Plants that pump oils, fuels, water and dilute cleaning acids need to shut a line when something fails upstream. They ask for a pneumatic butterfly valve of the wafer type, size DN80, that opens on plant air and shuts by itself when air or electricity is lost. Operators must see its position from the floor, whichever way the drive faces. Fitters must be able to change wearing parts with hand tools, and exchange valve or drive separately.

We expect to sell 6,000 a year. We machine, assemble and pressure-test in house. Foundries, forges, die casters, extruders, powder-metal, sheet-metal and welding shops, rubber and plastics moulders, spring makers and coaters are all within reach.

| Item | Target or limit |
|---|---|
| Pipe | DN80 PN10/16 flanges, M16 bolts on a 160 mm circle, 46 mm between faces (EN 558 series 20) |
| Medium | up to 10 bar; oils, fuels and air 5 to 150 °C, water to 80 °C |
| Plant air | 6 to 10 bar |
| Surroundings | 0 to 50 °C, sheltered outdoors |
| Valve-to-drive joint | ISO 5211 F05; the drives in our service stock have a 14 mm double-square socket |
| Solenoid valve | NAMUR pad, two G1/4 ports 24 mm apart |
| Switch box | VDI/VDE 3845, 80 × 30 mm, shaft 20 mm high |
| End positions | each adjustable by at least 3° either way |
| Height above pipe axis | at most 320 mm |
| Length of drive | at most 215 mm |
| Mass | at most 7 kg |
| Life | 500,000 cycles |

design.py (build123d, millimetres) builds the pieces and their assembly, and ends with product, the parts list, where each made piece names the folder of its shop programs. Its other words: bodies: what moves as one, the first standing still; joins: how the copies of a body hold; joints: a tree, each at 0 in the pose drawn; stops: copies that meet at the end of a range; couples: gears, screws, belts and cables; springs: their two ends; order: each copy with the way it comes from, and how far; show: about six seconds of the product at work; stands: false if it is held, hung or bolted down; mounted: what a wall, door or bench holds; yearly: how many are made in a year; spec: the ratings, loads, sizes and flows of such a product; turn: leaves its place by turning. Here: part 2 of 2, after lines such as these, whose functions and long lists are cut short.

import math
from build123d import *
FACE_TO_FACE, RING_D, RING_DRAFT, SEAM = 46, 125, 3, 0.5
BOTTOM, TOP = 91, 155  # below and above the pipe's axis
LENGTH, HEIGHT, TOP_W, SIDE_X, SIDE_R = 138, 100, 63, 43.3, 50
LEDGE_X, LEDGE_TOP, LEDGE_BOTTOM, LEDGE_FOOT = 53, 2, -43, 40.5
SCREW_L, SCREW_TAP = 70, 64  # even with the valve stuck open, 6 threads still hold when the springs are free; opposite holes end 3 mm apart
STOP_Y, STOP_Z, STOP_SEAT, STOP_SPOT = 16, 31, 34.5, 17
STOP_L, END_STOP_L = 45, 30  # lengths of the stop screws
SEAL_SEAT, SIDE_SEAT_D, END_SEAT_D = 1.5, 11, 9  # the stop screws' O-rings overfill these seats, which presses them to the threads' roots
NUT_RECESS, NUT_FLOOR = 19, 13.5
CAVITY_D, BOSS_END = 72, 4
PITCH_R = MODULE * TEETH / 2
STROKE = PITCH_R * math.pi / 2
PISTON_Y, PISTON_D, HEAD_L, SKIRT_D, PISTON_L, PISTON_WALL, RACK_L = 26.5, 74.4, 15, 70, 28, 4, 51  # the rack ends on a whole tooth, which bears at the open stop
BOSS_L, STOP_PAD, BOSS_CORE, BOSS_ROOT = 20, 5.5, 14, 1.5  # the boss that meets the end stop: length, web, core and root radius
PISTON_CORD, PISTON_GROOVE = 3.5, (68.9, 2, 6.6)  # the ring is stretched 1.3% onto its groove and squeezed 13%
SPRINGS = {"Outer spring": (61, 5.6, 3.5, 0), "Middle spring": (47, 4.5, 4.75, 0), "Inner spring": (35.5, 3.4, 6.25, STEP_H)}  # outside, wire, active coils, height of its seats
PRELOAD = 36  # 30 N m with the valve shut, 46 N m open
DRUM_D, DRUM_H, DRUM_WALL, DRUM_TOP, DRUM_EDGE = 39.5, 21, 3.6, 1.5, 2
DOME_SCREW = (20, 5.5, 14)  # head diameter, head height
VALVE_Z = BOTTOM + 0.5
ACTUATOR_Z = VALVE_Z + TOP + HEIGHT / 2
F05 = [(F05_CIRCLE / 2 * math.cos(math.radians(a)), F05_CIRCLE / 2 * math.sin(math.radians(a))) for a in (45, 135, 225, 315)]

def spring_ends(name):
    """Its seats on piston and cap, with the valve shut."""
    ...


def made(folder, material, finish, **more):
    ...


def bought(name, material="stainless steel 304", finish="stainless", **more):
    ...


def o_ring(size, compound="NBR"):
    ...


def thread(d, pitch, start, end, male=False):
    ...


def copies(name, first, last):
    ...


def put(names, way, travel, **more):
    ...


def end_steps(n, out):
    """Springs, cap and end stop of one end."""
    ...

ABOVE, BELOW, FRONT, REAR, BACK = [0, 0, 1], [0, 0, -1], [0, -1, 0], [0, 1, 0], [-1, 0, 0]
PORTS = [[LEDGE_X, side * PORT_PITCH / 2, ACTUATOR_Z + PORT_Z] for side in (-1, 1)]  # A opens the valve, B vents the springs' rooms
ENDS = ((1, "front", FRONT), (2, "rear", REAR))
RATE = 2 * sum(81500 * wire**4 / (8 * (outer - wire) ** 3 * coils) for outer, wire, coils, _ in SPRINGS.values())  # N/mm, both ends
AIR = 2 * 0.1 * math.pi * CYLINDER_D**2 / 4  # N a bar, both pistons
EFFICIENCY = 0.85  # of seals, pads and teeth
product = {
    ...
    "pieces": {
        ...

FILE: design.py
        "Nameplate": made("nameplate", "aluminium 5052-H32", "#3a3e48 paint"),
        "Reducer": made("reducer", "sintered steel", "blackened steel"),
        "Housing": made("housing", "aluminium 6063-T6", "anodised aluminium", threads=[thread(8, 1.25, (SEAL_SEAT - STOP_SEAT, y, STOP_Z), (-14, y, STOP_Z)) for y in (-STOP_Y, STOP_Y)]),
        "Maker label": made("maker_label", "PET", "white plastic"),
        "Rating label": made("rating_label", "PET", "#d8dde6 plastic"),
        "End cap": made("end_cap", "aluminium A380", "#2543a0 paint", threads=[thread(6, 1, (0, 0, BOSS_END), (0, 0, NUT_FLOOR - SEAL_SEAT))]),
        "Cap seal": made("cap_seal", "rubber NBR", "black rubber"),
        "Piston": made("piston", "aluminium A380", "aluminium"),
        "Guide ring": made("guide_ring", "acetal (POM)", "white plastic", flexible=True),
        "Rack pad": made("rack_pad", "acetal (POM)", "white plastic"),
        **{name: made(name.lower().replace(" ", "_"), "spring steel", "black paint") for name in SPRINGS},
        "Pinion": made("pinion", "steel C45", "nickel"),
        "Stop cam": made("stop_cam", "sintered steel", "steel"),
        "Lower bearing": made("lower_bearing", "acetal (POM)", "white plastic", flexible=True),
        "Upper bearing": made("upper_bearing", "PA6-GF30", "black plastic"),  # it takes the stop cam's reaction; a bearing grade with solid lubricant
        "Thrust washer": made("thrust_washer", "acetal (POM)", "white plastic"),
        "Indicator": made("indicator", "ABS", "black plastic"),
        "Yellow flag": made("flag", "ABS", "#e2d52a plastic"),
        "Black flag": made("flag", "ABS", "black plastic"),
        "Indicator screw": made("indicator_screw", "PA6", "black plastic", threads=[thread(6, 1, (0, 0, -DRUM_TOP), (0, 0, -DOME_SCREW[2]), male=True)]),
        "Top bush": bought("wrapped composite bush 16 x 18 x 15", "mild steel strip with sintered bronze and PTFE lining", "tin-plated steel", grams=6),
        "Upper bush": bought("wrapped composite bush 14 x 16 x 15", "mild steel strip with sintered bronze and PTFE lining", "tin-plated steel", grams=5.3),
        "Lower bush": bought("wrapped composite bush 12 x 14 x 15", "mild steel strip with sintered bronze and PTFE lining", "tin-plated steel", grams=4.6),
        "Stem circlip": bought("bore circlip DIN 472 24 x 1.2, groove 25.2 x 1.3", "stainless spring steel 301", grams=1.4, flexible=True),
        "Pinion circlip": bought("shaft circlip DIN 471 16 x 1, groove 15.2 x 1.1", "stainless spring steel 301", grams=0.8, flexible=True),
        "Shim ring": bought("shim ring 16 x 22 x 1, stainless steel, DIN 988", grams=1.4),
        "Rivet": bought("aluminium blind rivet 2.4 x 6, dome head", "aluminium", "aluminium", grams=0.1),
        "Mounting bolt": bought("ISO4017 M6x20"), "Mounting washer": bought("ISO7089 M6"),
        "Cap screw": bought(f"socket head cap screw M6 x {SCREW_L}, fully threaded, DIN 912", grams=14.5, threads=[thread(6, 1, (0, 0, 0), (0, 0, -SCREW_L), male=True)]),
        "End stop screw": bought(f"ISO4026 M6x{END_STOP_L}"), "End stop nut": bought("ISO4032 M6"), "End stop washer": bought("ISO7089 M6"),
        "Side stop screw": bought(f"ISO4026 M8x{STOP_L}"), "Side stop nut": bought("ISO4032 M8"), "Side stop washer": bought("ISO7089 M8"),
        "Stem O-ring": o_ring("13x2", "FKM"), "Upper O-ring": o_ring("13x2"), "Lower O-ring": o_ring("31x2"), "Piston O-ring": o_ring(f"68x{PISTON_CORD}"),
        "End stop O-ring": o_ring("4.5x2"), "Side stop O-ring": o_ring("7x2"),
    },
    "bodies": {
        "frame": ["Body-1"],
        "rotor": ["Pinion-1", "Stop cam-1", "Lower bearing-1", "Lower O-ring-1", "Upper O-ring-1", "Pinion circlip-1", "Shim ring-1", "Reducer-1", "Stem-1", *copies("Stem O-ring", 1, 2), "Disc-1",
                  "Indicator-1", *copies("Yellow flag", 1, 2), *copies("Black flag", 1, 2), "Indicator screw-1"],
        **{f"{end} piston": [f"{name}-{n}" for name in ("Piston", "Piston O-ring", "Guide ring", "Rack pad")] for n, end, _ in ENDS},
    },
    "joins": [["Top bush-1", "Body-1", "press"], ["Upper bush-1", "Body-1", "press"], ["Lower bush-1", "Body-1", "press"], ["Upper bearing-1", "Housing-1", "press"],
              ["Rivet-1", "Body-1", "press"], ["Rivet-2", "Body-1", "press"],  # they go in loose and swell as they are set
              ["Maker label-1", "Housing-1", "glue"], ["Rating label-1", "Housing-1", "glue"],
              *[[f"{colour} flag-{n}", "Indicator-1", "snap"] for colour in ("Yellow", "Black") for n in (1, 2)]],
    # The range is as the stops are set; their screws move each end by 4 degrees either way
    "joints": [{"name": "turn", "type": "hinge", "on": "frame", "moves": "rotor", "at": [0, 0, ACTUATOR_Z], "axis": ABOVE, "range": [0, 90]},
               *[{"name": f"{end} stroke", "type": "slide", "on": "frame", "moves": f"{end} piston", "at": [0, out[1] * PISTON_Y, ACTUATOR_Z], "axis": out, "range": [0, STROKE]} for _, end, out in ENDS]],
    "couples": [{"follows": f"{end} stroke", "drive": "turn", "ratio": STROKE / 90, "between": [f"Piston-{n}", "Pinion-1"]} for n, end, _ in ENDS],
    "stops": [{"joint": "turn", "at": 0, "between": ["Stop cam-1", "Side stop screw-1"]}, {"joint": "turn", "at": 90, "between": ["Stop cam-1", "Side stop screw-2"]},
              *[{"joint": f"{end} stroke", "at": STROKE, "between": [f"Piston-{n}", f"End stop screw-{n}"]} for n, end, _ in ENDS]],
    "springs": [{"copy": f"{name}-{n}", **{word: [body, [0, out[1] * y, ACTUATOR_Z]] for word, body, y in zip(("from", "to"), (f"{end} piston", "frame"), spring_ends(name))}}
                for n, end, out in ENDS for name in SPRINGS],
    "order": [
        {"put": ["Body-1"]},
        put("Lower bush-1", ABOVE, 230), put("Upper bush-1", ABOVE, 120),
        put("Liner-1", FRONT, 60), put("Disc-1", FRONT, 50),  # the liner goes in folded, the disc edge-on
        {"group": "stem", "steps": [{"put": ["Stem-1"]}, put("Stem O-ring-1", ABOVE, 50), put("Stem O-ring-2", ABOVE, 40)]}, put("@stem", ABOVE, 230),
        put("Top bush-1", ABOVE, 40),  # after the stem, so that its O-rings don't pass through it
        put("Retaining ring-1", ABOVE, 30), put("Stem circlip-1", ABOVE, 30), put("Nameplate-1", FRONT, 30), put(copies("Rivet", 1, 2), FRONT, 30), put("Reducer-1", ABOVE, 20),
        {"group": "actuator", "steps": [
            {"put": ["Housing-1"]}, put("Upper bearing-1", BELOW, 100),
            {"put": ["Thrust washer-1"], "path": [[0, 0, -20], [0, -100, 0]]}, {"put": ["Stop cam-1"], "path": [[0, 0, -20], [0, -100, 0]]},
            {"group": "pinion", "steps": [{"put": ["Pinion-1"]}, put("Lower bearing-1", BELOW, 15), put("Lower O-ring-1", BELOW, 10), put("Upper O-ring-1", ABOVE, 30)]}, put("@pinion", BELOW, 125),
            put("Thrust washer-2", ABOVE, 30), put("Shim ring-1", ABOVE, 30), put("Pinion circlip-1", ABOVE, 30),
            # Both pistons are drawn in at once, by turning the pinion
            *[step for n, end, out in ENDS for step in (
                {"group": f"{end} piston", "steps": [{"put": [f"Piston-{n}"]}, put(f"Piston O-ring-{n}", out, 25), put(f"Guide ring-{n}", out, 20), put(f"Rack pad-{n}", [out[1], 0, 0], 10)]},
                put(f"@{end} piston", out, 100))],
            *[step for n, _, out in ENDS for step in end_steps(n, out)],
            *[put(copies(f"Side stop {part}", 1, 2), BACK, 55) for part in ("screw", "O-ring", "washer", "nut")],
            {"group": "indicator", "steps": [{"put": ["Indicator-1"]}, put([*copies("Yellow flag", 1, 2), *copies("Black flag", 1, 2)], ABOVE, 25)]},
            put("@indicator", ABOVE, 25), put("Indicator screw-1", ABOVE, 15), put("Maker label-1, Rating label-1", [1, 0, 0], 30)]},
        put("@actuator", ABOVE, 30),
        *[{"put": [f"Mounting {part}-{n}"], "path": [[0, 0, -drop], [2 * x, 2 * y, 0]]} for n, (x, y) in enumerate(F05, 1) for part, drop in (("washer", 3), ("bolt", 21))],
    ],
    "show": [{"move": {"turn": 90}, "seconds": 2}, {"move": {"turn": 90}, "seconds": 1}, {"move": {"turn": 0}, "seconds": 1.5}, {"move": {"turn": 45}, "seconds": 0.8}, {"move": {"turn": 0}, "seconds": 0.7}],
    "stands": False, "mounted": ["Body-1"],
    "spec": {
        "size": [RING_D + 2 * SEAM, 2 * (PISTON_Y + BOSS_L + STROKE + END_STOP_L), VALVE_Z + TOP + HEIGHT + 27], "grams": 6250,
        "mates": [["Body-1", "wafer valve 80"], ["Body-1", "F05 valve top"], ["Housing-1", "F05 actuator"], ["Housing-1", "NAMUR pad"], *[["Housing-1", "G1/4 port", port, [1, 0, 0]] for port in PORTS]],
        "work": [{"drive": "front stroke", "by": by, "out": "turn", "travel": 90, "newtons": torque, "rated": round(force)}
                 for by, torque, force in (("spring", 20000, RATE * PRELOAD), ("fluid", 20000, 6 * AIR), ("fluid", 28000, 8 * AIR))],
        # The greatest torque is that of 10 bar on a disc that sticks in its seat
        "loads": [{"in": "Body-1", "bar": 10}, {"in": "Housing-1", "bar": 10}, {"joint": "turn", "newton_metres": round(EFFICIENCY * (10 * AIR - RATE * PRELOAD) * PITCH_R / 1000)}],
        "flows": [{"of": "water", "bar": 10, "in": [25, -20, VALVE_Z], "out": [25, 20, VALVE_Z], "open": {"turn": 90}, "shut": {"turn": 0}, "bore": 25},
                  {"of": "air", "bar": 10, "in": [LEDGE_X - 2, *PORTS[0][1:]], "out": [0, -20, ACTUATOR_Z - 25], "bore": 4},
                  {"of": "air", "bar": 10, "in": [LEDGE_X - 2, *PORTS[1][1:]], "out": [0, -60, ACTUATOR_Z - 34], "bore": 2}],
    },
}
